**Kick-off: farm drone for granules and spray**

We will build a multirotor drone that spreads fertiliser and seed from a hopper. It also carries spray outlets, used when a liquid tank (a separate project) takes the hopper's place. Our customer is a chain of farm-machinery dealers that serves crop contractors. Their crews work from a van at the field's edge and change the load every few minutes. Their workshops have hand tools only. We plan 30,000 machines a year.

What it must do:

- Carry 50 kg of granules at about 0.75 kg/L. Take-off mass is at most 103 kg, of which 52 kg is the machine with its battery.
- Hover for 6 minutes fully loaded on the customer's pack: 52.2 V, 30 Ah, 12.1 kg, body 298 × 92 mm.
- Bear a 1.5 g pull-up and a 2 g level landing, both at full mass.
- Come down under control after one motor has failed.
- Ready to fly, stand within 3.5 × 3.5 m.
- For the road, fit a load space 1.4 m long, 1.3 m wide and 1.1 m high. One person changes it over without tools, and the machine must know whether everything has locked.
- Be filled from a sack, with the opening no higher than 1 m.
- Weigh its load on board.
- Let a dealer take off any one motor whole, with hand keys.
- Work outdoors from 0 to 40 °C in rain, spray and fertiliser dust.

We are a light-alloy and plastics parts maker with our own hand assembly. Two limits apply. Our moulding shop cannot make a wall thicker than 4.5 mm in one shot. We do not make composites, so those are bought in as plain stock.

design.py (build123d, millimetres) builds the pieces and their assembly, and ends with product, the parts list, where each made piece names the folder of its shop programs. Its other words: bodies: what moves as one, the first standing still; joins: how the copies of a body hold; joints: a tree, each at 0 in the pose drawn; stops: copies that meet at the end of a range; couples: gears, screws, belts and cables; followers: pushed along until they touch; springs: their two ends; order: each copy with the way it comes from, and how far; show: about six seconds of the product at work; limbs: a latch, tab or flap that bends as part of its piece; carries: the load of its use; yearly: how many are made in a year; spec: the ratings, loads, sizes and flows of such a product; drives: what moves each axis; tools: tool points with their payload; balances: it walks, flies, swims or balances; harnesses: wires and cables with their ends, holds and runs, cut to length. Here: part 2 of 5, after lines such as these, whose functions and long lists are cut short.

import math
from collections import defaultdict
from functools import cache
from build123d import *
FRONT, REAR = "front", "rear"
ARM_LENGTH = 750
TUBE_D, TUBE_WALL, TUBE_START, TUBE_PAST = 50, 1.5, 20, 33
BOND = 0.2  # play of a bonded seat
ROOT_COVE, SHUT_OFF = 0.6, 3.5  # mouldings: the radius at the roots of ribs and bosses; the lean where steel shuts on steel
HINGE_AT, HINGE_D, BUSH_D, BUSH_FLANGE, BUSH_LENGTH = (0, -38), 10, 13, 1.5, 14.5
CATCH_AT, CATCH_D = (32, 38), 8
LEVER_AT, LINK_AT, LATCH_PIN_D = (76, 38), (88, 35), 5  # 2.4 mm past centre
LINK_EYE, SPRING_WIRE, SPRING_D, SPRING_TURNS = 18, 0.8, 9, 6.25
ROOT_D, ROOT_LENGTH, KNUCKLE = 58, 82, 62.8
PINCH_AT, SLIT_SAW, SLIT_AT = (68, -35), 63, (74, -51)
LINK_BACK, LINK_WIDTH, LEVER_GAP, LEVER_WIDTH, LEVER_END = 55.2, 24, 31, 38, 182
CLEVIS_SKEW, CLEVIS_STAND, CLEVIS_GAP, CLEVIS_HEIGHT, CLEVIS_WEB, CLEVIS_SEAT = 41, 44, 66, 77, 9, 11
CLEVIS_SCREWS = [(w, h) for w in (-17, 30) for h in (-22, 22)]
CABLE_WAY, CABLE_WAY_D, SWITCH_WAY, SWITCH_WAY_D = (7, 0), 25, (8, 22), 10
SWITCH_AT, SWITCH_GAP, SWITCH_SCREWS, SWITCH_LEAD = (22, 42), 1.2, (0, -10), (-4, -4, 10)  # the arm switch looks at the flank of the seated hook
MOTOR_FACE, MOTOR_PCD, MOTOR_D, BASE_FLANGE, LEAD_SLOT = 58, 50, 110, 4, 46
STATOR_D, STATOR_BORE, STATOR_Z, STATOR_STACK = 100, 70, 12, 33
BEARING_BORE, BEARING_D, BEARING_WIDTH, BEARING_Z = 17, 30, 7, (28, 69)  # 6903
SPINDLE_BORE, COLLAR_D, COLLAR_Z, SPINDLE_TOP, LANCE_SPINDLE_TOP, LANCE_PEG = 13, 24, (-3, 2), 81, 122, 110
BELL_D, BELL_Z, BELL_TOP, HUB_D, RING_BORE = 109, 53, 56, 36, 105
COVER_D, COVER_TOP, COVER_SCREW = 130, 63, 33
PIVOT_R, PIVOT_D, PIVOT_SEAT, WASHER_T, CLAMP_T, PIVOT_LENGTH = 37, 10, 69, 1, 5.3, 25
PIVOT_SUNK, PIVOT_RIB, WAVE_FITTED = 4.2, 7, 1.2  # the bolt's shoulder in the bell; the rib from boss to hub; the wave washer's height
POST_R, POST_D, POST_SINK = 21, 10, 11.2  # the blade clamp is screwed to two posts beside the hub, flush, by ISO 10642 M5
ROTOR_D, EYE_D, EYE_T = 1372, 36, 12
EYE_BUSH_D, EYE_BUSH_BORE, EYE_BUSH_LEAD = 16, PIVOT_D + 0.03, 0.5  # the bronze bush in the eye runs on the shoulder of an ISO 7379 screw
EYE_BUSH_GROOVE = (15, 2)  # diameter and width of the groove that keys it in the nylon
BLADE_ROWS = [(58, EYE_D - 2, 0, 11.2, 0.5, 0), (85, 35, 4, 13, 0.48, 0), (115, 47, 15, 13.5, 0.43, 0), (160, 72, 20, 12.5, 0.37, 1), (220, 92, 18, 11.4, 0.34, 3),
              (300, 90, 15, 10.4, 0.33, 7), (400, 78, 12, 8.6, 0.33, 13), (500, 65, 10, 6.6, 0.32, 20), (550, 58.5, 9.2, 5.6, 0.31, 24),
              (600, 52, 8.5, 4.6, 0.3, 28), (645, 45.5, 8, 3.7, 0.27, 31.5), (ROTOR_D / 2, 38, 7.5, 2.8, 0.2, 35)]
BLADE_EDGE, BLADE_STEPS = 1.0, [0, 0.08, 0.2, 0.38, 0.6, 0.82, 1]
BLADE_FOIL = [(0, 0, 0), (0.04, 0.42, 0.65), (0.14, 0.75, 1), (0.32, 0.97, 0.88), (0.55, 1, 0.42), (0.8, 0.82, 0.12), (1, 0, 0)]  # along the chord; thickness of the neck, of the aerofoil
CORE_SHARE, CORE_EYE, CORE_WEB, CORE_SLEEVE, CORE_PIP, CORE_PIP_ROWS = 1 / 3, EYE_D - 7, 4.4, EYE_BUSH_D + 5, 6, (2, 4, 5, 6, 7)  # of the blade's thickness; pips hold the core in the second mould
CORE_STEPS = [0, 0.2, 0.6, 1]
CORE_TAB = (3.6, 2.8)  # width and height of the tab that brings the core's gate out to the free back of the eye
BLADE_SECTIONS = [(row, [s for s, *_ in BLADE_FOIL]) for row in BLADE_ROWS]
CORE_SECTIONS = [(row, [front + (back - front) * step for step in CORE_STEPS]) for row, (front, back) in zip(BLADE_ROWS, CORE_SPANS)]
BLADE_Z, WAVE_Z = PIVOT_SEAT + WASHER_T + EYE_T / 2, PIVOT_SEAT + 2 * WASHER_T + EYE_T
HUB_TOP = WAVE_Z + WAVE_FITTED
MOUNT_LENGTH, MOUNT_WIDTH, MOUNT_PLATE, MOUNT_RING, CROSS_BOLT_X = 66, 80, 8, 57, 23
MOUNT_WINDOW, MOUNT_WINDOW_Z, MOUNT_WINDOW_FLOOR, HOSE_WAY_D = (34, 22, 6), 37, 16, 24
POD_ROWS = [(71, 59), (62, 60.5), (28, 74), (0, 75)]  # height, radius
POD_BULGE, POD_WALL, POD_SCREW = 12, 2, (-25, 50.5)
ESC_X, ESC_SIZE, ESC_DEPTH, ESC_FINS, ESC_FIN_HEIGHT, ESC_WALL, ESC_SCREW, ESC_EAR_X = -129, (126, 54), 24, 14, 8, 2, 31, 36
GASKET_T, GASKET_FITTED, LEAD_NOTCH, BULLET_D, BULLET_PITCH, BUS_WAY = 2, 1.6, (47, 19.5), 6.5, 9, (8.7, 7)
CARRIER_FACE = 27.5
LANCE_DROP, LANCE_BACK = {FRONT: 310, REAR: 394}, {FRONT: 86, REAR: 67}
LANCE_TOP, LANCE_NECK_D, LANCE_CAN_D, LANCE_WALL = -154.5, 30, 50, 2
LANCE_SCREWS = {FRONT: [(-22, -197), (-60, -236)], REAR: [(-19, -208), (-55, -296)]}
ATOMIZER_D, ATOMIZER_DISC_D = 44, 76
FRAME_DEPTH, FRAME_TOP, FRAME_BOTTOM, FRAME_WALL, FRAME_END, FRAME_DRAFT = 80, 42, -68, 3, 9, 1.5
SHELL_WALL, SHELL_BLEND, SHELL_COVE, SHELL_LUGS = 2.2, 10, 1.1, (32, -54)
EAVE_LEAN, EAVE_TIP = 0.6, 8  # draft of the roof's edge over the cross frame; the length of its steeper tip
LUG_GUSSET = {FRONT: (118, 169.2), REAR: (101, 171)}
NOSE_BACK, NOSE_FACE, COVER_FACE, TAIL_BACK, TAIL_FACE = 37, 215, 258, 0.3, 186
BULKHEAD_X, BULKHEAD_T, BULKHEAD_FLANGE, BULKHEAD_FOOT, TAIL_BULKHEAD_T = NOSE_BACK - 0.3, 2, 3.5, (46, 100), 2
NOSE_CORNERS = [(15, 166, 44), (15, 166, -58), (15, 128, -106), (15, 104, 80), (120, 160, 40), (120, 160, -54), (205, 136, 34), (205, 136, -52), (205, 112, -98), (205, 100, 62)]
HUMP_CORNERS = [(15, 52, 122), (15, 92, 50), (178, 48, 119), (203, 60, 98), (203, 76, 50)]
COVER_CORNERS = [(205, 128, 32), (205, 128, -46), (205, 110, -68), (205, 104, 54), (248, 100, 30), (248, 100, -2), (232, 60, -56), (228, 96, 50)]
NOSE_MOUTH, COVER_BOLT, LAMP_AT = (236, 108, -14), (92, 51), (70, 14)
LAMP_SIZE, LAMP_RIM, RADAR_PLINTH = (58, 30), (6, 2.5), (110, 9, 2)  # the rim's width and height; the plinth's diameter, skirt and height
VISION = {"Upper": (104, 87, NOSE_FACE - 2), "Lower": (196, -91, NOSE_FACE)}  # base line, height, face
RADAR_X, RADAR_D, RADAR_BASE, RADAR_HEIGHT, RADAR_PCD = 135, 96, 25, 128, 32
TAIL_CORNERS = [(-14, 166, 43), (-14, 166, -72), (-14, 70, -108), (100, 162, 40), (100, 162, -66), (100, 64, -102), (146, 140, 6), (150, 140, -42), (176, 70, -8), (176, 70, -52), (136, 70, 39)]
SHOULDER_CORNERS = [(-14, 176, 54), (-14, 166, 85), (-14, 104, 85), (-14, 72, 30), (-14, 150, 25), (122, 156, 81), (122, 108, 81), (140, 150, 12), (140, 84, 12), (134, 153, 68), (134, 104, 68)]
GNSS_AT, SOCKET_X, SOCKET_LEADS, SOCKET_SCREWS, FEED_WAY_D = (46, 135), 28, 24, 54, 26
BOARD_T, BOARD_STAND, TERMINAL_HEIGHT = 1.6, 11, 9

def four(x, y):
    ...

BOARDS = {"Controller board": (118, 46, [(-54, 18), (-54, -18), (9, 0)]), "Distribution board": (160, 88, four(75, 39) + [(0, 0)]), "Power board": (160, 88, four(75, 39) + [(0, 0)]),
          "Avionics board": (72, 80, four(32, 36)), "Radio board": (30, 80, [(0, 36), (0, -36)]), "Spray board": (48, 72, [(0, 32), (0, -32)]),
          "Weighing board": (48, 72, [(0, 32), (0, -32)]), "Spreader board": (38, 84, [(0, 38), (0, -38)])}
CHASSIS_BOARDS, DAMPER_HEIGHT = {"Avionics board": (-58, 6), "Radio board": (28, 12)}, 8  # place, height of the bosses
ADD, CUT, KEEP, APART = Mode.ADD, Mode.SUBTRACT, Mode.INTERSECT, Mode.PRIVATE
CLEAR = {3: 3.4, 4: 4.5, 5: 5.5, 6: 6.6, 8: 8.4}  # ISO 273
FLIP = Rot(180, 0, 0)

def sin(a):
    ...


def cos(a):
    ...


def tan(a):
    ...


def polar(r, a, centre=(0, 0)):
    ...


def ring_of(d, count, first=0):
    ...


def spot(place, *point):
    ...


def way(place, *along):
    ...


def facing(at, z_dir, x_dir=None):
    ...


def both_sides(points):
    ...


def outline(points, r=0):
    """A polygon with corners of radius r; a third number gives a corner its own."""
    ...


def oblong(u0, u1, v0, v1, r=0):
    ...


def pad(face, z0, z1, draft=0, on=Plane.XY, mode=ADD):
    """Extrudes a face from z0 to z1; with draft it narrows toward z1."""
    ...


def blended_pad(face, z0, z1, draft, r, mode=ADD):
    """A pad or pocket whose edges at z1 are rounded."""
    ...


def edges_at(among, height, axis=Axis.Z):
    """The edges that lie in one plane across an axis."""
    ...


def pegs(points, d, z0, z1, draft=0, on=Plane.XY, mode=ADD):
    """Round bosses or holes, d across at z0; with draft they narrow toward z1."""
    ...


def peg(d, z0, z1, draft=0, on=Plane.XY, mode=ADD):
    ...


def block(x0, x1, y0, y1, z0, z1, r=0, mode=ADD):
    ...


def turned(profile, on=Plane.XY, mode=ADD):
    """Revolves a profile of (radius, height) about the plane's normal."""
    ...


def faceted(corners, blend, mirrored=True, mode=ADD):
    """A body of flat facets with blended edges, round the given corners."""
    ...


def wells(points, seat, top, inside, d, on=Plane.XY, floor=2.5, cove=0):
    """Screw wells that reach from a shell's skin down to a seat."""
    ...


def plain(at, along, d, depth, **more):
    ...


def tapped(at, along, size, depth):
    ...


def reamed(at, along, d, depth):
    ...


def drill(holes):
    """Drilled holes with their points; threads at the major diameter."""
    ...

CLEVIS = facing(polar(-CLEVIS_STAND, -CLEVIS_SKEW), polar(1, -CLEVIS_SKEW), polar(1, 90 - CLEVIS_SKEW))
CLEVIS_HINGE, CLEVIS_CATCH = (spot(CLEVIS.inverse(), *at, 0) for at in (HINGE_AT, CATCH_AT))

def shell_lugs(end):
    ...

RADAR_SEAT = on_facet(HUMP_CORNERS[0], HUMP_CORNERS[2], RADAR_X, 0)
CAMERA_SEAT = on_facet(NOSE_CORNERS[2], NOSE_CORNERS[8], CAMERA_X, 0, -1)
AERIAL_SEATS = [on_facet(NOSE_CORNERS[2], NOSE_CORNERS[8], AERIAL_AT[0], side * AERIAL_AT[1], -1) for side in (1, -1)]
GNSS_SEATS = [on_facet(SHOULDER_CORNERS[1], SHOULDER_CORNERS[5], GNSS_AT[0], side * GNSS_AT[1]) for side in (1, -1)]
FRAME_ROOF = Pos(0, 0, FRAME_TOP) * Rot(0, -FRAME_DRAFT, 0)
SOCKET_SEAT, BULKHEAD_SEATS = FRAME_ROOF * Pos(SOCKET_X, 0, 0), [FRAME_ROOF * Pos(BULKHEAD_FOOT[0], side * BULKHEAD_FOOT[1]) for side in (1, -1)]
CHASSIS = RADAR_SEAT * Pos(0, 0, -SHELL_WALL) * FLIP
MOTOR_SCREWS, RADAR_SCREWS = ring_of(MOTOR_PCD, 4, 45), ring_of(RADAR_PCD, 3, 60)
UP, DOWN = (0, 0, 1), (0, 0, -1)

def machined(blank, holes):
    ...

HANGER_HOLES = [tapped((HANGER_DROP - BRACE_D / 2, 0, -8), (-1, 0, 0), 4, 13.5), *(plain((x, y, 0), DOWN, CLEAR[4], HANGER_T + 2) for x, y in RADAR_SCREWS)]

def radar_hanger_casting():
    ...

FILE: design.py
def make_radar_hanger():
    return machined(radar_hanger_casting(), HANGER_HOLES)


# ---------------------------------------------------------------- arm hinge and latch
CLEVIS_DRAFT, CLEVIS_TIP, CLEVIS_MILLED = 0.7, 82, 54
CLEVIS_SWITCH = spot(CLEVIS.inverse(), *SWITCH_AT, 0)
CHEEK_INSIDE = CLEVIS_GAP / 2 - 0.3 - (CLEVIS_TIP + 2 - CLEVIS_SWITCH.Z) * tan(CLEVIS_DRAFT)


def switch_seat(side):
    """On the inside of a cheek: x across the clevis, z toward the hook."""
    return facing((CLEVIS_SWITCH.X, side * CHEEK_INSIDE, CLEVIS_SWITCH.Z), (0, -side * cos(CLEVIS_DRAFT), sin(CLEVIS_DRAFT)), (side, 0, 0))


def switch_screws(side):
    return [switch_seat(side) * Pos(0, y, CHEEK_INSIDE - CLEVIS_HEIGHT / 2 + (CLEVIS_SWITCH.Z + 2 * y - 5) * tan(CLEVIS_DRAFT)) * FLIP for y in SWITCH_SCREWS]


CLEVIS_HOLES = [reamed((CLEVIS_HINGE.X, CLEVIS_HEIGHT / 2, CLEVIS_HINGE.Z), (0, -1, 0), HINGE_D, CLEVIS_HEIGHT + 2),
                reamed((CLEVIS_CATCH.X, CLEVIS_HEIGHT / 2 - 0.4, CLEVIS_CATCH.Z), (0, -1, 0), CATCH_D - 0.02, CLEVIS_HEIGHT - 0.1),
                *(plain((SWITCH_WAY[0], side * SWITCH_WAY[1], 0), UP, SWITCH_WAY_D, CLEVIS_WEB + 1) for side in (1, -1)),
                *(plain(seat.position, way(seat, *DOWN), CLEAR[3], 7) for side in (1, -1) for seat in switch_screws(side))]


def clevis_casting():
    half = CLEVIS_HEIGHT / 2
    with BuildPart() as clevis:
        pad(oblong(-43, 61, -half, half, 3), 0, CLEVIS_TIP + 1, CLEVIS_DRAFT)
        pad(outline([(-50, -1), (-50, 52), (-38, CLEVIS_TIP, 12), (-20, CLEVIS_TIP, 12), (14, 56, 30), (56, 54, 9), (68, 26), (68, -1)]), -half - 1, half + 1, on=Plane.XZ, mode=KEEP)
        inner = CLEVIS_GAP / 2 - 0.3
        pad(outline([(side * (inner - run * tan(CLEVIS_DRAFT)), CLEVIS_TIP + 2 - run, r) for side, run, r in ((1, 0, 0), (1, CLEVIS_TIP + 2 - CLEVIS_WEB, 3), (-1, CLEVIS_TIP + 2 - CLEVIS_WEB, 3), (-1, 0, 0))]), -50, 70, on=Plane.YZ, mode=CUT)
        pegs(CLEVIS_SCREWS, 14.6, CLEVIS_SEAT, CLEVIS_WEB, -8)
        for side in (1, -1):  # gussets beside the screws that carry the hinge
            for w in (CLEVIS_SCREWS[0][0] - 10.5, CLEVIS_SCREWS[0][0] + 10.5):
                ConvexPolyhedron([(w + flank * t, side * h, z) for h, z, t in ((15, CLEVIS_WEB - 1, 2), (34, CLEVIS_WEB - 1, 2), (34, 24, 1.6)) for flank in (1, -1)])
        pegs([CABLE_WAY], CABLE_WAY_D, 0, CLEVIS_WEB, -10, mode=CUT)
        pegs(CLEVIS_SCREWS, CLEAR[8], 0, CLEVIS_SEAT, -1, mode=CUT)
        pad(outline([(-14, CLEVIS_WEB), (-13, 6, 2), (13, 6, 2), (14, CLEVIS_WEB)]), -50, 70, on=Plane.YZ, mode=CUT)
        pad(oblong(43, 56, -24, 24, 5), CLEVIS_WEB, 0, 3, mode=CUT)
        for h in (half - 5, 5 - half):  # cored under the cheeks
            pad(oblong(-40, 58, h - 3, h + 3, 2.5), 0, 2.2, 20, mode=CUT)
    return clevis.part


def make_hinge_clevis():
    with BuildPart() as clevis:
        add(clevis_casting())
        block(-60, 80, -CLEVIS_GAP / 2, CLEVIS_GAP / 2, CLEVIS_MILLED, CLEVIS_TIP + 1, mode=CUT)
        drill(CLEVIS_HOLES)
    return clevis.part


ROOT_SLIT, ROOT_STOCK, GROMMET_D = 2, 0.6, 46
STOP_FACE = CATCH_AT[0] + CATCH_D / 2 + 0.6  # a set screw stands out of it, and sets the latch's pull
ROOT_HOLES = [tapped((STOP_FACE, CATCH_AT[1], 0), (1, 0, 0), 6, 10), plain((LEVER_AT[0] + 6, CATCH_AT[1], 0), (-1, 0, 0), 6.5, 13),  # the set screw and its driver pass the lever's lug
              reamed((*LEVER_AT, 15), DOWN, LATCH_PIN_D - 0.02, 33), plain((*PINCH_AT, 8), DOWN, CLEAR[5], 7.2), tapped((*PINCH_AT, 8), DOWN, 5, 20)]


def arm_root_casting():
    """The tube's socket, with the hinge knuckle on one side, and the stop block and the lever's lug on the other."""
    r, (hx, hy), (lx, ly) = ROOT_D / 2, HINGE_AT, LEVER_AT
    stop = STOP_FACE
    with BuildPart() as root:
        turned([(0, 0), (r - 2, 0), (r, 2), (r, ROOT_LENGTH - 2), (r - 1, ROOT_LENGTH), (0, ROOT_LENGTH)], Plane.YZ)
        for side in (1, -1):
            pegs([HINGE_AT], 24, 0, side * (KNUCKLE / 2 + ROOT_STOCK), 1.5)
            pad(outline([(hx + 1, hy), (hx + 1, -8), (hx + 8, -8), (hx + 8, hy)], 1.5), 0, side * 30.5, 1.5)
            pad(outline([(hx + 7.4, hy - 8.2), (46, -10), (36, -10), (hx + 3, hy - 3)], 1), 0, side * 30.5, 1.5)
            pad(outline([(stop, 20), (stop, 45, 1), (stop + 5.9, 45, 2.5), (stop + 9.5, 20)]), 0, side * LINK_WIDTH / 2, 1)
            pad(outline([(lx - 2.6, 20), (lx - 6, ly + 5.3, 5), (lx + 6, ly + 5.3, 5), (lx + 2.6, 20)]), 0, side * 15, 1)
            pad(outline([(PINCH_AT[0] - 6, -22), (PINCH_AT[0] - 6, PINCH_AT[1] - 6, 5.8), (PINCH_AT[0] + 6, PINCH_AT[1] - 6, 5.8), (PINCH_AT[0] + 6, -22)]), 0, side * 8, 2)
        for side in (1, -1):
            pegs([HINGE_AT], BUSH_D - 1, side * (KNUCKLE / 2 + ROOT_STOCK), 0, 1, mode=CUT)
            pegs([PINCH_AT], 3.6, side * 8, 0, 2, mode=CUT)
            pegs([LEVER_AT], LATCH_PIN_D - 1, side * 15, 0, 2, mode=CUT)
        turned([(0, -1), (GROMMET_D / 2 - 0.3, -1), (GROMMET_D / 2 + 0.1, TUBE_START + ROOT_STOCK), (TUBE_D / 2 - 1.1, TUBE_START + ROOT_STOCK), (TUBE_D / 2 - 0.2, ROOT_LENGTH), (0, ROOT_LENGTH)], Plane.YZ, CUT)
    return root.part


def make_arm_root():
    bore = (TUBE_D + BOND) / 2
    with BuildPart() as root:
        add(arm_root_casting())
        turned([(0, TUBE_START), (bore, TUBE_START), (bore, ROOT_LENGTH - 0.8), (bore + 0.8, ROOT_LENGTH), (0, ROOT_LENGTH)], Plane.YZ, CUT)
        for side in (1, -1):
            pegs([HINGE_AT], 26, side * KNUCKLE / 2, side * KNUCKLE, mode=CUT)
            pegs([HINGE_AT], BUSH_D + 1, side * KNUCKLE / 2, side * (KNUCKLE / 2 - 1), 45, mode=CUT)
        pegs([HINGE_AT], BUSH_D, -KNUCKLE, KNUCKLE, mode=CUT)
        pegs([SLIT_AT], SLIT_SAW, -ROOT_SLIT / 2, ROOT_SLIT / 2, mode=CUT)
        drill(ROOT_HOLES)
    return root.part


HINGE_GRIP = round(CLEVIS_HEIGHT - 2 * (CLEVIS_HINGE.Z - 8) * tan(CLEVIS_DRAFT), 1)
HINGE_PIN_HEAD, HINGE_PIN_THREAD, HINGE_PIN_SOCKET = (17, 5), 13, (6, 3.5)
HINGE_SHANK, HINGE_WASHER_T = HINGE_GRIP + 1, 2.5  # the ground shank fills both cheeks; its taper and the run-out of the thread lie in the washer


def make_hinge_pin():
    r, shank = HINGE_D / 2 - 0.02, HINGE_SHANK
    with BuildPart() as pin:
        turned([(0, HINGE_PIN_HEAD[1]), (HINGE_PIN_HEAD[0] / 2 - 1, HINGE_PIN_HEAD[1]), (HINGE_PIN_HEAD[0] / 2, HINGE_PIN_HEAD[1] - 1), (HINGE_PIN_HEAD[0] / 2, 0), (r, 0), (r, 1 - shank), (4, -shank),
                (4, -shank - HINGE_PIN_THREAD), (0, -shank - HINGE_PIN_THREAD)])
        hexagon(HINGE_PIN_SOCKET[0], HINGE_PIN_HEAD[1], HINGE_PIN_HEAD[1] - HINGE_PIN_SOCKET[1], CUT)
    return pin.part


LEVER_FOOT, LEVER_BACK, LEVER_WEB, LEVER_HEEL = 29, 41, 114, (65, 50.5)
LEVER_HOLES = [reamed((*LEVER_AT, LEVER_WIDTH / 2), DOWN, LATCH_PIN_D + 0.1, LEVER_WIDTH + 2), reamed((*LINK_AT, LEVER_WIDTH / 2), DOWN, LATCH_PIN_D - 0.02, LEVER_WIDTH + 2)]


def lever_blank(mode=ADD):
    outer = LEVER_WIDTH / 2 + 0.3
    return pad(outline(both_sides([(LEVER_AT[0] - 14, outer), (LEVER_WEB + 6, outer, 10), (LEVER_WEB + 28, 12, 10), (LEVER_END, 12, 6)])), -LEVER_FOOT, -54, 1, Plane.XZ, mode)


def lever_hollow():
    inner = LEVER_GAP / 2 + 0.3
    return [pad(outline(both_sides([(LEVER_AT[0] - 20, inner), (LEVER_WEB, inner)])), -LEVER_FOOT, -56, 1, Plane.XZ, APART),
            pad(outline(both_sides([(LEVER_AT[0], inner), (LEVER_WEB + 5, inner, 8), (LEVER_WEB + 27, 9, 12), (LEVER_END - 3, 9, 3)])), -LEVER_FOOT, 3 - LEVER_BACK, 1, Plane.XZ, APART)]


def lever_side(mode):
    lx, ly = LEVER_AT
    return pad(outline([(lx - 6, LEVER_FOOT), (lx - 7, ly + 2), (*LEVER_HEEL, 1.5), (lx + 2, ly + 8, 6), (LEVER_WEB - 8, LEVER_BACK, 20), (LEVER_END + 1, LEVER_BACK), (LEVER_END + 1, LEVER_FOOT)]), -80, 80, mode=mode)


def lever_casting():
    """Two cheeks joined by the handle; the heel behind the pivot stops it on the root when open."""
    with BuildPart() as lever:
        lever_blank()
        lever_side(KEEP)
        add(lever_hollow(), mode=CUT)
        pegs([(LEVER_END - 24, 0)], 5, -TUBE_D / 2, 2 - LEVER_BACK, -3, Plane.XZ)
    return lever.part


def make_latch_lever():
    return machined(lever_casting(), LEVER_HOLES)


LINK_HOLES = [reamed((*LINK_AT, LINK_WIDTH / 2), DOWN, LATCH_PIN_D + 0.1, LINK_WIDTH + 2)]


def link_casting():
    """The hook. As the lever opens, its ramp climbs the root's stop block and lifts it clear of the catch pin."""
    (cx, cy), (qx, qy) = CATCH_AT, LINK_AT
    jaw = cx - CATCH_D / 2
    shape = outline([(jaw - 8, cy - 2.5, 2), (jaw + 0.25, cy - 2.5, 0.6), (jaw - 0.7, 45, 3), (44.6, 45, 5), (53.5, 30, 2), (63, 30, 2), (67, 45, 7), (qx - 6, 45, 5.5), (qx - 5, qy - 5, 4.5), (qx + 5, qy - 5, 4.9),
                     (qx + 5, qy + 11, 6), (qx - 2, LINK_BACK, 6), (jaw - 1, LINK_BACK, 8), (jaw - 8, LINK_BACK - 7, 8)])
    with BuildPart() as link:
        for side in (1, -1):
            pad(shape, 0, side * LINK_WIDTH / 2, 1)
        for side in (1, -1):
            pad(outline([(47.5, 45), (55, 33), (61, 33), (64.5, 45)], 1.2), side * LINK_WIDTH / 2, side * 1.5, 3, mode=CUT)
            pad(oblong(jaw, qx - 4, 48.6, LINK_BACK - 3, 1.6), side * LINK_WIDTH / 2, side * 3, 3, mode=CUT)
            pad(oblong(qx - 9, qx + 9, qy - 9, qy + 6), side * LINK_WIDTH / 2, side * LINK_EYE / 2, 3, mode=CUT)  # room for the coils of the spring
            pegs([(qx, qy + 11)], 3.6, side * LINK_WIDTH / 2, side * 3, 3, mode=CUT)
            pegs([LINK_AT], LATCH_PIN_D - 1, side * LINK_WIDTH / 2, 0, 2, mode=CUT)
    return link.part


def make_latch_link():
    return machined(link_casting(), LINK_HOLES)


KEEPER_X, KEEPER_BAND, KEEPER_WALL, KEEPER_FINGER, KEEPER_WIDTH, KEEPER_BARB, KEEPER_OPEN = LEVER_END + 0.8, 12, 1.8, 1.5, 11, 1, 8


def make_lever_keeper():
    """The safety catch: a band on the arm, whose barb springs over the end of the shut lever. A thumb bends it back."""
    r, back, barb = (TUBE_D + BOND) / 2, KEEPER_X + KEEPER_FINGER, LEVER_BACK + 0.2
    with BuildPart() as keeper:
        turned([(r, KEEPER_X), (r + KEEPER_WALL, KEEPER_X), (r + KEEPER_WALL - 0.2, KEEPER_X + KEEPER_BAND), (r + 0.11, KEEPER_X + KEEPER_BAND)], Plane.YZ)
        pad(oblong(r + 0.5, barb + 9, -KEEPER_WIDTH / 2, KEEPER_WIDTH / 2), KEEPER_X, back, 1, Plane.YZ)
        pad(outline([(KEEPER_X, barb), (LEVER_END - KEEPER_BARB, barb), (LEVER_END - KEEPER_BARB, barb + 0.8), (KEEPER_X, barb + 4)]), 0.5 - KEEPER_WIDTH / 2, KEEPER_WIDTH / 2 - 0.5)
    return keeper.part


GROMMET_X, GROMMET_T, GROMMET_WAYS = 11, 6, {"leads": ((-11, 3), 16), "hose": ((-4, -15), 8)}


def make_arm_grommet():
    with BuildPart() as grommet:
        peg(GROMMET_D, 0, GROMMET_T)
        for at, d in GROMMET_WAYS.values():
            pegs([at], d, 0, GROMMET_T, mode=CUT)
    return grommet.part


# ---------------------------------------------------------------- arm and pod
TUBE_HOLES = [plain((CROSS_BOLT_X, TUBE_D / 2, 0), (0, -1, 0), CLEAR[5], TUBE_D + 2), plain((0, 0, -TUBE_D / 2), UP, HOSE_WAY_D, 6)]


def make_arm_tube():
    with BuildPart() as tube:
        peg(TUBE_D, TUBE_START - ARM_LENGTH, TUBE_PAST, on=Plane.YZ)
        peg(TUBE_D - 2 * TUBE_WALL, -ARM_LENGTH, TUBE_PAST, on=Plane.YZ, mode=CUT)
        drill(TUBE_HOLES)
    return tube.part


def mount_section():
    w, under = MOUNT_WIDTH / 2, MOTOR_FACE - MOUNT_PLATE
    with BuildSketch() as section:
        add(outline([(-w, under), (w, under), (w, MOTOR_FACE, 1), (-w, MOTOR_FACE, 1)]))
        for side in (1, -1):
            add(outline([(side * (MOUNT_RING / 2 + 0.5), 0), (side * (MOUNT_RING / 2 + 0.5), 16), (side * (w - 4), under - 10), (side * w, under - 5), (side * w, under + 2), (side * (w - 6), under + 2), (side * 25, 17), (side * 22, 17), (side * 22, 0)]))
        mirror(about=Plane.XZ)
        Circle(MOUNT_RING / 2)
        Circle((TUBE_D + BOND) / 2, mode=CUT)
    return section.face()


MOUNT_HOLES = [plain((CROSS_BOLT_X, MOUNT_RING / 2 + 0.5, 0), (0, -1, 0), CLEAR[5], 8), plain((CROSS_BOLT_X, -MOUNT_RING / 2 - 0.5, 0), (0, 1, 0), CLEAR[5], 8),
               *(tapped((POD_SCREW[0], y * MOUNT_WIDTH / 2, z), (0, -y, 0), 4, 9) for y, z in four(1, POD_SCREW[1]))]


def make_motor_mount():
    w, h, r = MOUNT_WINDOW
    with BuildPart() as mount:
        pad(mount_section(), -MOUNT_LENGTH / 2, MOUNT_LENGTH / 2, on=Plane.YZ)
        for y, z in four(1, MOUNT_WINDOW_Z):
            pad(oblong(-w / 2, w / 2, z - h / 2, z + h / 2, r), y * MOUNT_WINDOW_FLOOR, y * MOUNT_WIDTH, on=Plane.XZ, mode=CUT)
        for side in (1, -1):
            peg(COLLAR_D + 0.1, side * MOTOR_FACE, side * 40, mode=CUT)
            peg(COLLAR_D + 1.1, side * MOTOR_FACE, side * (MOTOR_FACE - 1), 45, mode=CUT)
            pegs(MOTOR_SCREWS, 5, side * MOTOR_FACE, side * 45, mode=CUT)
        peg(HOSE_WAY_D, -40, -15, mode=CUT)
        drill(MOUNT_HOLES)
    return mount.part


ESC_SCREWS = four(ESC_EAR_X, ESC_SCREW)
CARRIER_HOLES = [tapped((x, y * CARRIER_FACE, z), (0, -y, 0), 4, 6) for y in (1, -1) for x, z in ESC_SCREWS]


def carrier_section():
    with BuildSketch() as section:
        add(outline(both_sides([(CARRIER_FACE, ESC_SCREW + 4.5, 1), (CARRIER_FACE - 4.2, ESC_SCREW + 4.5, 1), (CARRIER_FACE - 4.2, ESC_SCREW - 4, 1), (CARRIER_FACE - 1.7, ESC_SCREW - 6, 1), (CARRIER_FACE - 1.7, 14, 1.2), (20, 14)])))
        mirror(about=Plane.YZ)
        Circle(TUBE_D / 2 + 1.7)
        Circle((TUBE_D + BOND) / 2, mode=CUT)
    return section.face()


def make_controller_carrier():
    with BuildPart() as carrier:
        pad(carrier_section(), -ESC_SIZE[0] / 2, ESC_SIZE[0] / 2, on=Plane.YZ)
        drill(CARRIER_HOLES)
    return carrier.part


ESC_BOARD_Z = ESC_DEPTH - ESC_WALL - 3
ESC_HOLES = [tapped((x, y, ESC_BOARD_Z), UP, 3, 7.2) for x, y in BOARDS["Controller board"][2]]


def controller_notches():
    """The way of the leads, and the window of the lamp."""
    l = ESC_SIZE[0] / 2
    return [pad(oblong(l - 6, l + 6, -LEAD_NOTCH[0] / 2, LEAD_NOTCH[0] / 2), 0, LEAD_NOTCH[1], 3, mode=APART), pad(oblong(-l - 6, 6 - l, -12, 12), 0, 17, 3, mode=APART)]


def controller_casting():
    l, w = ESC_SIZE[0] / 2, ESC_SIZE[1] / 2
    with BuildPart() as housing:
        pad(oblong(-l, l, -w, w, 4), 0, ESC_DEPTH, 1.5)
        for x in (ESC_EAR_X, -ESC_EAR_X):
            pad(oblong(x - 5.5, x + 5.5, -ESC_SCREW - 4.5, ESC_SCREW + 4.5, 4.5), 0, 4 - GASKET_FITTED, 2)
        pegs(ESC_SCREWS, 7.6, 0, -GASKET_FITTED, 5)  # feet that set the squeeze of the gasket
        for k in range(ESC_FINS):
            x = 9 - l + 7.1 * k
            pad(oblong(x - 1.2, x + 1.2, 1.5 - w, w - 1.5, 1), ESC_DEPTH, ESC_DEPTH + ESC_FIN_HEIGHT, 2)
        pegs(BOARDS["Controller board"][2], 7, ESC_DEPTH, ESC_DEPTH + 7, 3)
        pad(oblong(ESC_WALL - l, l - ESC_WALL, ESC_WALL - w, w - ESC_WALL, 2), 0, ESC_DEPTH - ESC_WALL, 1.5, mode=CUT)
        pegs(BOARDS["Controller board"][2], 7, ESC_DEPTH - ESC_WALL, ESC_BOARD_Z, 3)
        add(controller_notches(), mode=CUT)
        for z in (4, -GASKET_FITTED):
            pegs(ESC_SCREWS, CLEAR[4], 0, z, -2, mode=CUT)
    return housing.part


def make_controller_housing():
    return machined(controller_casting(), ESC_HOLES)


def gasket_outline():
    l, w = ESC_SIZE[0] / 2, ESC_SIZE[1] / 2
    return (oblong(-l, l, -w, w, 4) - oblong(3.5 - l, l - 3.5, 3.5 - w, w - 3.5, 1)).face()


def make_controller_gasket():
    with BuildPart() as gasket:
        pad(gasket_outline(), 0, GASKET_T)
    return gasket.part


BULLET_Z, SEAL_FLANGE = ESC_BOARD_Z - BOARD_T - BULLET_D / 2, 3
BULLET_WAYS = [(k * BULLET_PITCH, BULLET_Z) for k in range(-2, 3)]


def make_lead_seal():
    """Shuts the notch of a controller's housing, and grips the sleeves of five bullet plugs and the bus cable. z runs along the leads."""
    (w, h), lean = LEAD_NOTCH, tan(1.5)
    with BuildPart() as seal:
        pad(oblong(-w / 2 - 2, w / 2 + 2, 0, ESC_DEPTH - 1.5, 2), 0, SEAL_FLANGE, 3)
        pad(outline([(-w / 2 - 0.2, 0), (w / 2 + 0.2, 0), (w / 2 + 0.2 - h * tan(3), h + 0.2), (h * tan(3) - w / 2 - 0.2, h + 0.2)]), 0, -ESC_WALL - h * lean, 1)
        pegs(BULLET_WAYS, BULLET_D, -4, 4, mode=CUT)
        pegs([BUS_WAY], 3, -4, 4, mode=CUT)
    return seal.part


def make_lamp_lens():
    with BuildPart() as lens:
        pad(oblong(0.1, 24, -23, 23, 4), 0, 7, 4)
        fillet(lens.edges().group_by(Axis.Z)[-1], 2.5)
        blended_pad(oblong(1.9, 22.2, -21.2, 21.2, 2.2), 0, 5.2, 4, 0.9, CUT)
    return lens.part


def pod_skin(inset):
    """A barrel with coned ends and a prow on its outer side."""
    rows = [(r - inset, z, 12) for z, r in POD_ROWS[1:]]
    top = (POD_ROWS[0][1] - inset, POD_ROWS[0][0] + inset)
    with BuildPart() as skin:
        turned(both_sides([(0, top[1]), top, *rows]), Plane(Rot(0, 0, -90)))
        tip = POD_ROWS[-1][1] + POD_BULGE - 10
        faceted([(x, y, side * z) for x, y, z in ((tip, 0, 21), (tip - 4, 22, 20), (36, 49, 20), (44, 0, 54), (38, 20, 53)) for side in (1, -1)], 10 - inset)
    return skin.part


def pod_notch(mode):
    """The way of the arm and its controllers."""
    return pad(outline(both_sides([(-1, ESC_SCREW + 5.5 + (CARRIER_FACE + 3) * tan(SHUT_OFF)), (CARRIER_FACE + 2, ESC_SCREW + 5.5, 3), (CARRIER_FACE + 7, 29, 3), (CARRIER_FACE + ESC_DEPTH - 1, 28, 3)])), -120, -40, on=Plane.YZ, mode=mode)


def make_pod_shell():
    screws = [(z, POD_SCREW[0]) for z in (POD_SCREW[1], -POD_SCREW[1])]
    with BuildPart() as shell:
        add(pod_skin(0))
        add(pod_skin(POD_WALL), mode=CUT)
        split(bisect_by=Plane.ZX.offset(0.2))
        wells(screws, MOUNT_WIDTH / 2, 75, pod_skin(POD_WALL / 2), 4, Plane.ZX, cove=POD_WALL / 2)
        pod_notch(CUT)
    return shell.part


# ---------------------------------------------------------------- motor
TURN_STOCK = 0.5
BASE_VENTS = [polar(LEAD_SLOT - 1, a) for a in range(0, 360, 30) if not 50 < a < 130]

def motor_base_casting():
    r, seat, top = MOTOR_D / 2 - 1, STATOR_BORE / 2, STATOR_Z + STATOR_STACK
    with BuildPart() as base:
        turned([(7.4, 0), (r, 0), (r - 0.12, 7), (r - 2.2, 7), (r - 2.5, 3, 1), (seat + 2.4, 3, 1), (seat + 2, STATOR_Z + TURN_STOCK), (seat + 0.9, STATOR_Z + TURN_STOCK), (seat + 0.3, top), (seat - 2.4, top),
                (seat - 3.6, BASE_FLANGE, 1), (14, BASE_FLANGE, 1), (13.4, BEARING_Z[0] - 2), (10.5, BEARING_Z[0] - 2), (10.3, BEARING_Z[0] + TURN_STOCK), (7.9, BEARING_Z[0] + TURN_STOCK)])
        pegs(MOTOR_SCREWS, CLEAR[5], 0, BASE_FLANGE, -2, mode=CUT)
        pegs(BASE_VENTS, 10, 0, 3, -3, mode=CUT)
        pad(oblong(-11, 11, LEAD_SLOT - 5, LEAD_SLOT + 3.6, 4), 3, 0, 3, mode=CUT)
    return base.part


def make_motor_base():
    bore, seat = BEARING_BORE / 2 - 0.015, STATOR_BORE / 2 - 0.03
    with BuildPart() as base:
        add(motor_base_casting())
        turned([(seat, STATOR_Z), (seat + 4, STATOR_Z), (seat + 4, 50), (seat - 0.6, 50), (seat - 0.6, STATOR_Z + STATOR_STACK), (seat, STATOR_Z + STATOR_STACK - 0.6)], mode=CUT)
        turned([(0, 0), (COLLAR_D / 2 + 0.2, 0), (COLLAR_D / 2 + 0.2, COLLAR_Z[1]), (bore + 0.6, COLLAR_Z[1]), (bore, COLLAR_Z[1] + 0.6), (bore, BEARING_Z[0]), (12, BEARING_Z[0]), (12, 50), (0, 50)], mode=CUT)
    return base.part


CIRCLIP_Z = BEARING_Z[1] + BEARING_WIDTH + 0.1
CIRCLIP_GROOVE = (16.2, 1.1)  # DIN 471, shaft 17
LANCE_SPINDLE_HOLES = [plain((0, BEARING_BORE / 2, LANCE_PEG), (0, -1, 0), 5, BEARING_BORE + 2)]


def spindle(top):
    r, (low, high), (groove, width) = BEARING_BORE / 2, COLLAR_Z, CIRCLIP_GROOVE
    with BuildPart() as shaft:
        turned([(SPINDLE_BORE / 2, low), (COLLAR_D / 2, low), (COLLAR_D / 2, high), (r, high), (r, top - 0.6), (r - 0.6, top), (SPINDLE_BORE / 2, top)])
        turned([(groove / 2, CIRCLIP_Z), (r, CIRCLIP_Z), (r, CIRCLIP_Z + width), (groove / 2, CIRCLIP_Z + width)], mode=CUT)
    return shaft.part


def make_upper_spindle():
    return spindle(SPINDLE_TOP)


def make_lower_spindle():
    return machined(spindle(LANCE_SPINDLE_TOP), LANCE_SPINDLE_HOLES)


PIVOTS, POSTS, COVER_SCREWS = ring_of(2 * PIVOT_R, 2), ring_of(2 * POST_R, 2, 90), ring_of(2 * COVER_SCREW, 2, 90)
BELL_SPIGOT = BELL_Z - 5
KEY_WAYS, KEY_WAY_D = ring_of(MOTOR_PCD, 2, 52), 9  # turned over the four screws of the base, they let the motor come off whole
BELL_HOLES = [*(tapped((x, y, PIVOT_SEAT - PIVOT_SUNK), DOWN, 8, 16) for x, y in PIVOTS), *(tapped((x, y, BELL_TOP), DOWN, 3, 8) for x, y in COVER_SCREWS),
              *(tapped((x, y, HUB_TOP), DOWN, 5, 12.5) for x, y in POSTS)]


def bell_casting():
    r, hub, low, top = MOTOR_D / 2, HUB_D / 2, BEARING_Z[0], HUB_TOP + TURN_STOCK
    with BuildPart() as bell:
        turned([(14.3, low), (hub, low), (hub + 1, BELL_Z, 2), (49.5, BELL_Z, 1), (50, BELL_SPIGOT), (RING_BORE / 2 + 0.3, BELL_SPIGOT), (RING_BORE / 2 + 0.6, BELL_Z - TURN_STOCK), (r, BELL_Z - TURN_STOCK),
                (r - 0.2, BELL_TOP), (hub + 1, BELL_TOP, 2), (hub + 0.7, PIVOT_SEAT), *((hub + (BLADE_Z - z) * tan(0.9), z) for z in (PIVOT_SEAT + 0.5, top)), (14.3, top), (13.3, BELL_Z - TURN_STOCK)])
        pegs(POSTS, POST_D, top, BELL_TOP, -1)
        pegs(PIVOTS, 17, PIVOT_SEAT, BELL_TOP, -3)
        pegs(PIVOTS, 14, BELL_Z, BELL_Z - 1, 5)
        for side in (1, -1):
            pad(oblong(side * (hub - 1), side * (PIVOT_R - 6), -PIVOT_RIB / 2, PIVOT_RIB / 2), BELL_TOP, PIVOT_SEAT - 0.3, 2)
        pegs([polar(39, a + b) for a in (0, 180) for b in (35, 65, 115, 145)], 14, BELL_TOP, BELL_Z, 3, mode=CUT)
        pegs(KEY_WAYS, KEY_WAY_D, BELL_Z - TURN_STOCK, BELL_TOP + 1, -3, mode=CUT)
        pegs(PIVOTS, 6, PIVOT_SEAT, BELL_Z, 1.5, mode=CUT)
        pegs(POSTS, 3.8, top, top - 14, 2, mode=CUT)
        pegs(POSTS, 3.8, BELL_Z - 2, BELL_Z + 11, 2, mode=CUT)
        pegs(COVER_SCREWS, 8, BELL_Z, BELL_Z - 3, 3)
    return bell.part


def make_motor_bell():
    seat, spigot = BEARING_D / 2 - 0.01, RING_BORE / 2 - 0.03
    with BuildPart() as bell:
        add(bell_casting())
        turned([(0, BEARING_Z[0]), (seat + 0.5, BEARING_Z[0]), (seat, BEARING_Z[0] + 0.5), (seat, BEARING_Z[0] + BEARING_WIDTH), (0, BEARING_Z[0] + BEARING_WIDTH)], mode=CUT)
        turned([(spigot - 0.5, BELL_SPIGOT), (60, BELL_SPIGOT), (60, BELL_Z), (spigot, BELL_Z), (spigot, BELL_SPIGOT + 0.5)], mode=CUT)
        turned([(0, BEARING_Z[1]), (seat, BEARING_Z[1]), (seat, HUB_TOP - 0.5), (seat + 0.5, HUB_TOP), (60, HUB_TOP), (60, 90), (0, 90)], mode=CUT)
        peg(BELL_D, 0, 90, mode=KEEP)
        pegs(PIVOTS, PIVOT_D + 0.02, PIVOT_SEAT - PIVOT_SUNK, PIVOT_SEAT, mode=CUT)
        drill(BELL_HOLES)
    return bell.part


def make_cooling_cover():
    """A disc whose vanes pump air out through the motor."""
    under, post = COVER_TOP - 2, POST_D / 2 + 1
    with BuildPart() as cover:
        peg(COVER_D, under, COVER_TOP, 1.5)
        vane = pad(oblong(47, COVER_D / 2 - 1, -0.75, 0.75), under, BELL_TOP + 0.2, 1, mode=APART)
        with PolarLocations(0, 20):
            add(vane)
        pegs(COVER_SCREWS, 10.5, under, BELL_TOP, 1)
        pegs(COVER_SCREWS, 7, COVER_TOP, BELL_TOP + 2, 1, mode=CUT)
        pegs(COVER_SCREWS, CLEAR[3], BELL_TOP, under, mode=CUT)
        peg(HUB_D + 4, under, COVER_TOP, -2, mode=CUT)
        pad(oblong(-PIVOT_R - 9.5, PIVOT_R + 9.5, -9.5, 9.5, 9.4), under, COVER_TOP, mode=CUT)
        pad(oblong(-post, post, -POST_R - post, POST_R + post, post - 0.1), under, COVER_TOP, mode=CUT)
        for x, y in KEY_WAYS:
            pad(oblong(0, (MOTOR_PCD + KEY_WAY_D) / 2, -KEY_WAY_D / 2, KEY_WAY_D / 2, 4.4), under, COVER_TOP, on=Plane((0, 0, 0), (x, y, 0), UP), mode=CUT)
    return cover.part


CLAMP_HOLES = [*(reamed((x, y, CLAMP_T), DOWN, PIVOT_D + 0.03, CLAMP_T + 2) for x, y in PIVOTS), *(plain((x, y, CLAMP_T), DOWN, CLEAR[5], CLAMP_T + 2, countersink=POST_SINK) for x, y in POSTS)]


def blade_clamp_casting():
    """Screwed down on the hub, it carries the outer ends of both blade bolts."""
    with BuildPart() as clamp:
        pad(outline([(-PIVOT_R - 14, 11, 12), (0, POST_R + 8.5, 14), (PIVOT_R + 14, 11, 12), (PIVOT_R + 14, -11, 12), (0, -POST_R - 8.5, 14), (-PIVOT_R - 14, -11, 12)]), 0, CLAMP_T, 3)
        peg(BEARING_D - 0.3, 0, -2, 5)
        peg(20, -2, CLAMP_T, -1.5, mode=CUT)
        pegs(PIVOTS, PIVOT_D - 1.5, 0, CLAMP_T, -2, mode=CUT)
    return clamp.part


def make_blade_clamp():
    return machined(blade_clamp_casting(), CLAMP_HOLES)


CAP_BARB, CAP_FINGER = -CLAMP_T - 2.1, 7


def make_hub_cap():
    """Two barbed fingers of its spigot catch under the blade clamp."""
    with BuildPart() as cap:
        turned([(9.5, CAP_BARB), (10.5, CAP_BARB), (9.9, CAP_BARB - 1.2), (9.5, CAP_BARB - 1.2)])
        block(-12, 12, -CAP_FINGER / 2, CAP_FINGER / 2, CAP_BARB - 2, 0, mode=KEEP)
        turned([(0, 8), (15, 8, 3), (18, 0), (16, 0), (13.7, 6, 1), (10.8, 6), (10.65, 0), (9.98, 0), (9.9, CAP_BARB - 1.2), (9.1, CAP_BARB - 1.2), (8.85, 6), (0, 6)])
        for side in (1, -1):
            pad(oblong(-12, 12, side * (CAP_FINGER / 2 - 0.1), side * (CAP_FINGER / 2 + 1.8)), CAP_BARB - 2, 0, 1.5, mode=CUT)
    return cap.part


def blade_station(row, s):
    """The mean line at a share s of the chord, and the way from it to the upper face. This blade turns clockwise, seen from above."""
    radius, chord, pitch, thick, ahead, rise = row
    before, after = next(pair for pair in zip(BLADE_FOIL, BLADE_FOIL[1:]) if s <= pair[1][0])
    neck, foil = (before[k] + (after[k] - before[k]) * (s - before[0]) / (after[0] - before[0]) for k in (1, 2))
    y = (ahead - s) * chord * cos(pitch)
    camber = rise + y * tan(pitch) + min(pitch, 8) * chord * s * (1 - s) / 50
    half = BLADE_EDGE / 2 + (thick - BLADE_EDGE) / 2 * (neck + (foil - neck) * min((radius - BLADE_ROWS[0][0]) / (BLADE_ROWS[3][0] - BLADE_ROWS[0][0]), 1))
    return Vector(radius - PIVOT_R, -y, camber), Vector(0, 0, half)


def blade_section(row, shares, steps, thickness=1):
    stations = [blade_station(row, s) for s in shares]
    upper, lower = ([middle + half * side * thickness for middle, half in stations] for side in (1, -1))
    return Face(Wire([Edge.make_spline(upper, parameters=steps), Edge.make_line(upper[-1], lower[-1]), Edge.make_spline(lower, parameters=steps), Edge.make_line(lower[0], upper[0])]))


def eye_bush_skin(mode=ADD):
    r, half, (groove, width) = EYE_BUSH_D / 2, EYE_T / 2, EYE_BUSH_GROOVE
    return turned(both_sides([(0, half), (r, half), (r, width / 2), (groove / 2, width / 2)]), mode=mode)


def make_blade_bush():
    """Knurled on both sides of its groove, and moulded into the blade's core, flush with the eye. It goes on the bolt greased."""
    r, half = EYE_BUSH_BORE / 2, EYE_T / 2
    with BuildPart() as bush:
        eye_bush_skin()
        turned(both_sides([(0, half), (r + EYE_BUSH_LEAD, half), (r, half - EYE_BUSH_LEAD)]), mode=CUT)
    return bush.part


def blade():
    """Core and skin as one, with the room of the bush."""
    sections, r = [blade_section(row, shares, BLADE_STEPS) for row, shares in BLADE_SECTIONS], EYE_D / 2
    with BuildPart() as piece:
        for side in (1, -1):
            pad(outline(both_sides([(-r, r, r - 0.1), (30, r, 20), (52, 6, 3)])), 0, side * EYE_T / 2, 1)
        pad(outline(both_sides([(0.4 - r, 0), (0.55 - r, EYE_T / 2 + 1), (25, EYE_T / 2 + 1), (36, 3.6), (54, 1.5)])), -r - 1, r + 1, on=Plane.XZ, mode=KEEP)
        loft(sections)
        eye_bush_skin(CUT)
    return piece.part


def core_blank():
    """The first shot, with its sleeve, tab and pips still too long."""
    sections, r = [blade_section(row, shares, CORE_STEPS, CORE_SHARE) for row, shares in CORE_SECTIONS], CORE_EYE / 2
    with BuildPart() as core:
        loft(sections, ruled=True)
        for side in (1, -1):
            pad(outline(both_sides([(-r, r, r - 2), (30, r, 1)])), 0, side * CORE_WEB / 2, 1)
            pad(oblong(-EYE_D, 1 - r, -CORE_TAB[0] / 2, CORE_TAB[0] / 2), 0, side * CORE_TAB[1] / 2, 1)
            peg(CORE_SLEEVE, 0, side * EYE_T, 1)
            for k in CORE_PIP_ROWS:
                middle = (sections[k].center() + sections[k + 1].center()) / 2
                pegs([(middle.X, middle.Y)], CORE_PIP, middle.Z, middle.Z + side * EYE_T, 3)
    return core.part


def blade_shot(mode):
    whole, core = blade(), core_blank()
    with BuildPart() as shot:
        add(whole)
        add(core, mode=mode)
    return shot.part


def make_blade_core_ccw():
    return make_blade_core_cw().mirror(Plane.XZ)


def make_blade_core_cw():
    return blade_shot(KEEP)


def make_propeller_blade_ccw():
    return make_propeller_blade_cw().mirror(Plane.XZ)


def make_propeller_blade_cw():
    return blade_shot(CUT)


# ---------------------------------------------------------------- spray lance
def lance_skin(end, inset):
    """A neck round the spindle, a slanted body, and a can round the atomizer."""
    x, z = -LANCE_BACK[end], -LANCE_DROP[end]
    rim = {FRONT: [(2, -184), (-50, -190), (x - 14, z + 78), (x + 6, z + 56), (-32, -244), (-6, -212)],
           REAR: [(2, -192), (-22, -198), (x - 8, z + 120), (x - 16, z + 72), (x + 14, z + 62), (-14, -290), (2, -226)]}[end]
    cx, cz = (sum(v) / len(rim) for v in zip(*rim))
    neck, can = LANCE_NECK_D / 2 - inset, LANCE_CAN_D / 2 - inset
    with BuildPart() as skin:
        faceted([*((u, 0, v) for u, v in rim), *((u + (cx - u) * 0.12, 9, v + (cz - v) * 0.12) for u, v in rim)], 12 - inset)
        turned([(0, LANCE_TOP - inset), (neck, LANCE_TOP - inset - 0.5, 1), (neck, -172), (neck - 2, inset - 197.5), (0, inset - 198)], Plane(Rot(0, 0, 45)))
        turned([(0, z + 76 - inset), (can, z + 66 - inset / 2, 4), (can, z + 20.5 + inset, 1), (0, z + 19.5 + inset)], Plane(Pos(x, 0, 0) * Rot(0, 0, 45)))
    return skin.part


def hose_exit(end):
    """Where the hose leaves the lance for the atomizer's inlet."""
    return Plane({FRONT: (-12, 0, -246), REAR: (-10, 0, -302)}[end], (0, 1, 0), {FRONT: (-0.25, 0, -1), REAR: (-0.1, 0, -1)}[end])


def neck_relief(mode):
    """The halves stand apart at the neck, so that the clip draws them onto the spindle."""
    return block(-18, 18, -0.4, 0.4, -170, LANCE_TOP + 3, mode=mode)


def lance_half(end, side):
    screws, split_face = [(z, x) for x, z in LANCE_SCREWS[end]], Plane.ZX
    inside = lance_skin(end, LANCE_WALL / 2)
    with BuildPart() as half:
        add(lance_skin(end, 0))
        add(lance_skin(end, LANCE_WALL), mode=CUT)
        add(pad(oblong(-178, -175.5, -20, 20), side * 20, 0, 1, split_face, APART) & inside)
        peg(BEARING_BORE, LANCE_TOP + 1, -181, mode=CUT)
        add(pegs([(-MOTOR_FACE - LANCE_PEG, 0)], 4.6, side * 6.8, side * 20, -1, split_face, APART) & inside)
        pegs([(-LANCE_BACK[end], 0)], ATOMIZER_D - 6, 15 - LANCE_DROP[end], 26 - LANCE_DROP[end], mode=CUT)
        peg(11, -22, 16, on=hose_exit(end), mode=CUT)
        if side > 0:
            wells(screws, 0, 30, inside, 2.9, split_face)
        else:
            add(pegs(screws, 6.4, 0, -30, -1, split_face, APART) & inside)
            pegs(screws, 2.4, 0, -18, 0.5, split_face, CUT)
        split(bisect_by=split_face, keep=Keep.TOP if side > 0 else Keep.BOTTOM)
        neck_relief(CUT)
    return half.part


def make_front_lance_cover():
    return lance_half(FRONT, 1)


def make_front_lance_body():
    return lance_half(FRONT, -1)


def make_rear_lance_cover():
    return lance_half(REAR, 1)


def make_rear_lance_body():
    return lance_half(REAR, -1)


def flatted(d, across, z0, z1, mode=ADD):
    """A shaft end or a hole with two flats."""
    return pad((Face(Wire.make_circle(d / 2)) & oblong(-d, d, -across / 2, across / 2)).face(), z0, z1, mode=mode)


def make_atomizer_disc():
    r = ATOMIZER_DISC_D / 2
    with BuildPart() as disc:
        turned([(0, -3), (8, -3, 1), (11, 0, 3), (r, 0), (r - 0.05, -2), (12, -2, 1), (9, -5, 3), (0, -5)])
        tooth = pad(oblong(r - 6, r - 1, -0.8, 0.8), 0, 3, 2, mode=APART)
        with PolarLocations(0, 24):
            add(tooth)
        fillet(edges_at(disc.edges(), 0).filter_by(GeomType.LINE), ROOT_COVE)
        flatted(6.2, 5.2, -5, -3, CUT)
    return disc.part


# ---------------------------------------------------------------- nose and tail
def shell_back(back, mode, lean=EAVE_LEAN):
    """The room of the cross frame, under and behind the eaves of a shell's roof."""
    run = FRAME_DEPTH - back - EAVE_TIP
    knee = FRAME_TOP + 2.4 + run * tan(EAVE_LEAN)
    eave = [(FRAME_DEPTH, knee - run * tan(lean)), (back + EAVE_TIP, knee), (back, knee + 0.6)]
    return pad(outline([(-60, -200), (FRAME_DEPTH, -200), *eave, (back, 200), (-60, 200)]), -300, 300, on=Plane.XZ, mode=mode)


def shell_mouth(end, back):
    """Cuts a shell off at its cross frame, but for the roof, and gives it four lugs."""
    shell_back(back, CUT)
    for y, z in shell_lugs(end):
        side = math.copysign(1, y)
        pad(outline([(side * 165, z - 7.5), (y + side * 4.4, z - 7.5, 3), (y + side * 4.4, z + 7.5, 3), (side * 165, z + 7.5)]), FRAME_DEPTH, FRAME_DEPTH + 3, 2, Plane.YZ)
        if z > 0:  # gussets on the upper lugs, which a hand on the shell pulls at
            rows = [(FRAME_DEPTH + 1, side * 171, 1.2), (FRAME_DEPTH + 1, y + side * 2.5, 1.2), (LUG_GUSSET[end][0], side * LUG_GUSSET[end][1], 0.7)]
            add([ConvexPolyhedron([(u, v, rib + flank * half) for u, v, half in rows for flank in (1, -1)], mode=APART) for rib in (z - 5.4, z + 5.4)])
            fillet(edges(Select.NEW), ROOT_COVE)
        else:
            fillet(edges_at(edges(Select.NEW), FRAME_DEPTH + 3, Axis.X), SHELL_COVE)
    pegs(shell_lugs(end), 5, FRAME_DEPTH, FRAME_DEPTH + 3, on=Plane.YZ, mode=CUT)


def nose_skin(inset):
    with BuildPart() as skin:
        faceted(NOSE_CORNERS, SHELL_BLEND - inset)
        faceted(HUMP_CORNERS, SHELL_BLEND - inset)
        fillet(skin.edges(Select.NEW), SHELL_COVE + inset)
    return skin.part


NOSE_ROOF_HOLES = [(RADAR_SEAT, 16), *((RADAR_SEAT * Pos(x, y), 5) for x, y in RADAR_SCREWS)]
NOSE_FLOOR_HOLES = [(CAMERA_SEAT, 12.4), *((seat, 12.4) for seat in AERIAL_SEATS)]
TAIL_ROOF_HOLES = [(seat, 12.4) for seat in GNSS_SEATS]
VISION_SCREW, VISION_STAND, EYE_RIM = 30, 10, 7


def upright_holes(holes):
    for seat, d in holes:
        pegs([(seat.position.X, seat.position.Y)], d, seat.position.Z - 4, seat.position.Z + 4, mode=CUT)


def make_nose_shell():
    (w, h, z), seat = NOSE_MOUTH, RADAR_D / 2 + 0.6
    bolts = [(side * COVER_BOLT[0], COVER_BOLT[1]) for side in (1, -1)]
    with BuildPart() as shell:
        add(nose_skin(0))
        peg(RADAR_PLINTH[0], -RADAR_PLINTH[1], RADAR_PLINTH[2], 20, Plane(RADAR_SEAT))
        fillet(shell.edges(Select.NEW), SHELL_COVE)
        turned([(0, 0), (seat, 0, SHELL_COVE), (seat + RADAR_PLINTH[2] * tan(10), RADAR_PLINTH[2]), (0, RADAR_PLINTH[2])], Plane(RADAR_SEAT), CUT)
        shell_mouth(FRONT, NOSE_BACK)
        add(nose_skin(SHELL_WALL), mode=CUT)
        pad(oblong(-w / 2, w / 2, z - h / 2, z + h / 2, 22), NOSE_FACE + 1, NOSE_FACE - SHELL_WALL - 0.5, 3, Plane.YZ, CUT)
        pegs(bolts, 10, NOSE_FACE - 1, NOSE_FACE - 10, 1, Plane.YZ)
        fillet(shell.edges(Select.NEW), ROOT_COVE)
        pegs(bolts, 5, NOSE_FACE, NOSE_FACE - 8.5, on=Plane.YZ, mode=CUT)
        pegs([(0, COVER_BOLT[1])], 5.4, NOSE_FACE - 1, NOSE_FACE + EYE_RIM, 1, Plane.YZ)  # gate post, under the cover
        for base, height, face in VISION.values():
            eyes, screws = ([(side * y, height) for side in (1, -1)] for y in (base / 2, VISION_SCREW))
            pegs(eyes, 22, face - 1, face + EYE_RIM, 6, Plane.YZ)
            fillet(shell.edges(Select.NEW), SHELL_COVE)
            pegs(eyes, 16.4, face - SHELL_WALL - 1, face + EYE_RIM, -1, Plane.YZ, CUT)
            pegs(screws, 6.6, face - 1, face - VISION_STAND, 1, Plane.YZ)
            fillet(shell.edges(Select.NEW), ROOT_COVE)
            pegs(screws, 2.3, face - VISION_STAND, face - 1.8, 0.5, Plane.YZ, CUT)
        upright_holes(NOSE_ROOF_HOLES + NOSE_FLOOR_HOLES)
    return shell.part


def cover_skin(inset):
    with BuildPart() as skin:
        faceted(COVER_CORNERS, SHELL_BLEND - inset)
    return skin.part


def lamp_outline(by=0):
    w, h = LAMP_SIZE[0] / 2 + by, LAMP_SIZE[1] / 2 + by
    return oblong(-w, w, -h, h, h - 1)


def make_front_cover():
    with BuildPart() as cover:
        add(cover_skin(0))
        add(cover_skin(SHELL_WALL), mode=CUT)
        split(bisect_by=Plane.YZ.offset(NOSE_FACE))
        wells([(side * COVER_BOLT[0], COVER_BOLT[1]) for side in (1, -1)], NOSE_FACE, COVER_FACE, cover_skin(SHELL_WALL / 2), 4, Plane.YZ)
        for side in (1, -1):  # rims, which keep the lamps from turning
            seat = Plane((COVER_FACE, side * LAMP_AT[0], LAMP_AT[1]), (0, 1, 0), (1, 0, 0))
            pad(lamp_outline(LAMP_RIM[0]), -1.8, LAMP_RIM[1], 15, seat)
            pad(lamp_outline(0.25), 0, LAMP_RIM[1], -3, seat, CUT)
        pegs([(side * LAMP_AT[0], LAMP_AT[1]) for side in (1, -1)], 12.4, COVER_FACE - 3, COVER_FACE, on=Plane.YZ, mode=CUT)
        for z in (4, 12, 20):  # air inlet
            pad(oblong(-28, 28, z, z + 4, 1.9), COVER_FACE, COVER_FACE - 3, 3, Plane.YZ, CUT)
    return cover.part


def tail_skin(inset):
    with BuildPart() as skin:
        faceted(TAIL_CORNERS, SHELL_BLEND - inset)
        for side in (1, -1):
            faceted([(x, side * y, z) for x, y, z in SHOULDER_CORNERS], SHELL_BLEND - inset, False)
            if not inset:
                fillet(skin.edges(Select.NEW), SHELL_COVE)
    return skin.part


def socket_way(mode):
    return pad(outline(both_sides([(0, 61.5 + (SOCKET_X + 20) * tan(SHUT_OFF)), (SOCKET_X + 20, 61.5, 6)])), FRAME_TOP, FRAME_TOP + 14, mode=mode)


def make_rear_shell():
    with BuildPart() as shell:
        add(tail_skin(0))
        shell_mouth(REAR, TAIL_BACK)
        add(tail_skin(SHELL_WALL), mode=CUT)
        socket_way(CUT)
        for z in (-42, -32, -22):  # air outlet
            pad(oblong(-44, 44, z, z + 4, 1.9), TAIL_FACE + 1, TAIL_FACE - 3, 3, Plane.YZ, CUT)
        upright_holes(TAIL_ROOF_HOLES)
    return shell.part


def make_radome():
    r, height = RADAR_D / 2, RADAR_HEIGHT - RADAR_BASE
    with BuildPart() as dome:
        turned([(r, 0), (r - 2.5, height, 7), (0, height), (0, height - 2), (r - 4.5, height - 2, 5), (r - 2, 0)])
    return dome.part


CHASSIS_SCREWS = [(x + u, v, z) for name, (x, z) in CHASSIS_BOARDS.items() for u, v in BOARDS[name][2]]
CHASSIS_TIES = [(BULKHEAD_X, y, 124) for y in (24, -24)]  # where it is screwed to the bulkhead
CHASSIS_HOLES = [*(tapped(at, DOWN, 3, 7.2) for at in CHASSIS_SCREWS), *(tapped(spot(CHASSIS.inverse(), *at), way(CHASSIS.inverse(), 1, 0, 0), 4, 10) for at in CHASSIS_TIES)]


def chassis_casting():
    with BuildPart() as chassis:
        pad(oblong(-97, 38, -45, 45, 6), 0, 9, 2)
        pad(oblong(-95, 36, -43, 43, 4), 9, 2.5, 2, mode=CUT)
        for tie_at in CHASSIS_TIES:
            x, y, z = spot(CHASSIS.inverse(), *tie_at)
            pad(oblong(x - z * tan(1.05), x + 8, y - 4.5, y + 4.5, 1), 0, 10, 1.05)
        for x, y, z in CHASSIS_SCREWS:
            pegs([(x, y)], 8, z, 2, -2)
        pegs(RADAR_SCREWS, 9, 2, 3.8, 3)
        pegs(RADAR_SCREWS, CLEAR[4], 0, 3.8, -2, mode=CUT)
        peg(16, 0, 2.5, -3, mode=CUT)
        pad(oblong(-80, -36, -28, 28, 8), 2.5, 0, 3, mode=CUT)
    return chassis.part


def make_avionics_chassis():
    return machined(chassis_casting(), CHASSIS_HOLES)


def shell_section(skin, x, floor):
    """The section of a shell at x, above a height, laid flat."""
    face = ((Plane.YZ.offset(x).location.inverse() * skin) & oblong(-300, 300, floor, 300)).face()
    return face if face.normal_at().Z > 0 else -face


BULKHEAD_HOLES = [plain(spot(seat, 0, 0, 0), way(seat, *UP), CLEAR[4], BULKHEAD_FLANGE + 1) for seat in BULKHEAD_SEATS]


def nose_bulkhead_casting():
    """Shuts the nose toward the hopper, and ties the avionics chassis to the front frame."""
    x, y = BULKHEAD_FOOT
    with BuildPart() as bulkhead:
        pad(shell_section(nose_skin(0), NOSE_BACK, FRAME_TOP + 1), BULKHEAD_X - BULKHEAD_T, BULKHEAD_X, on=Plane.YZ)
        ConvexPolyhedron([tuple(spot(FRAME_ROOF, u, side * (y + 9 - lean), z)) for u, lean in ((BULKHEAD_X - 1, 0), (x + 7, 1)) for side in (1, -1) for z in (0, BULKHEAD_FLANGE - (u - x + 3.5) * tan(2.2))])
        for rib in (-y + 8, -40, 40, y - 8):
            ConvexPolyhedron([(u, rib + flank * half, FRAME_TOP + z) for u, z, half in ((BULKHEAD_X - 1, 3, 1.1), (x + 6, 3, 0.8), (BULKHEAD_X - 1, 40, 1.1)) for flank in (1, -1)])
        pegs([at[1:] for at in CHASSIS_TIES], 5, BULKHEAD_X, BULKHEAD_X - BULKHEAD_T, -3, Plane.YZ, CUT)
    return bulkhead.part


def make_nose_bulkhead():
    return machined(nose_bulkhead_casting(), BULKHEAD_HOLES)


def tail_bulkhead_outline():
    return shell_section(tail_skin(0), TAIL_BACK, FRAME_TOP - 18)
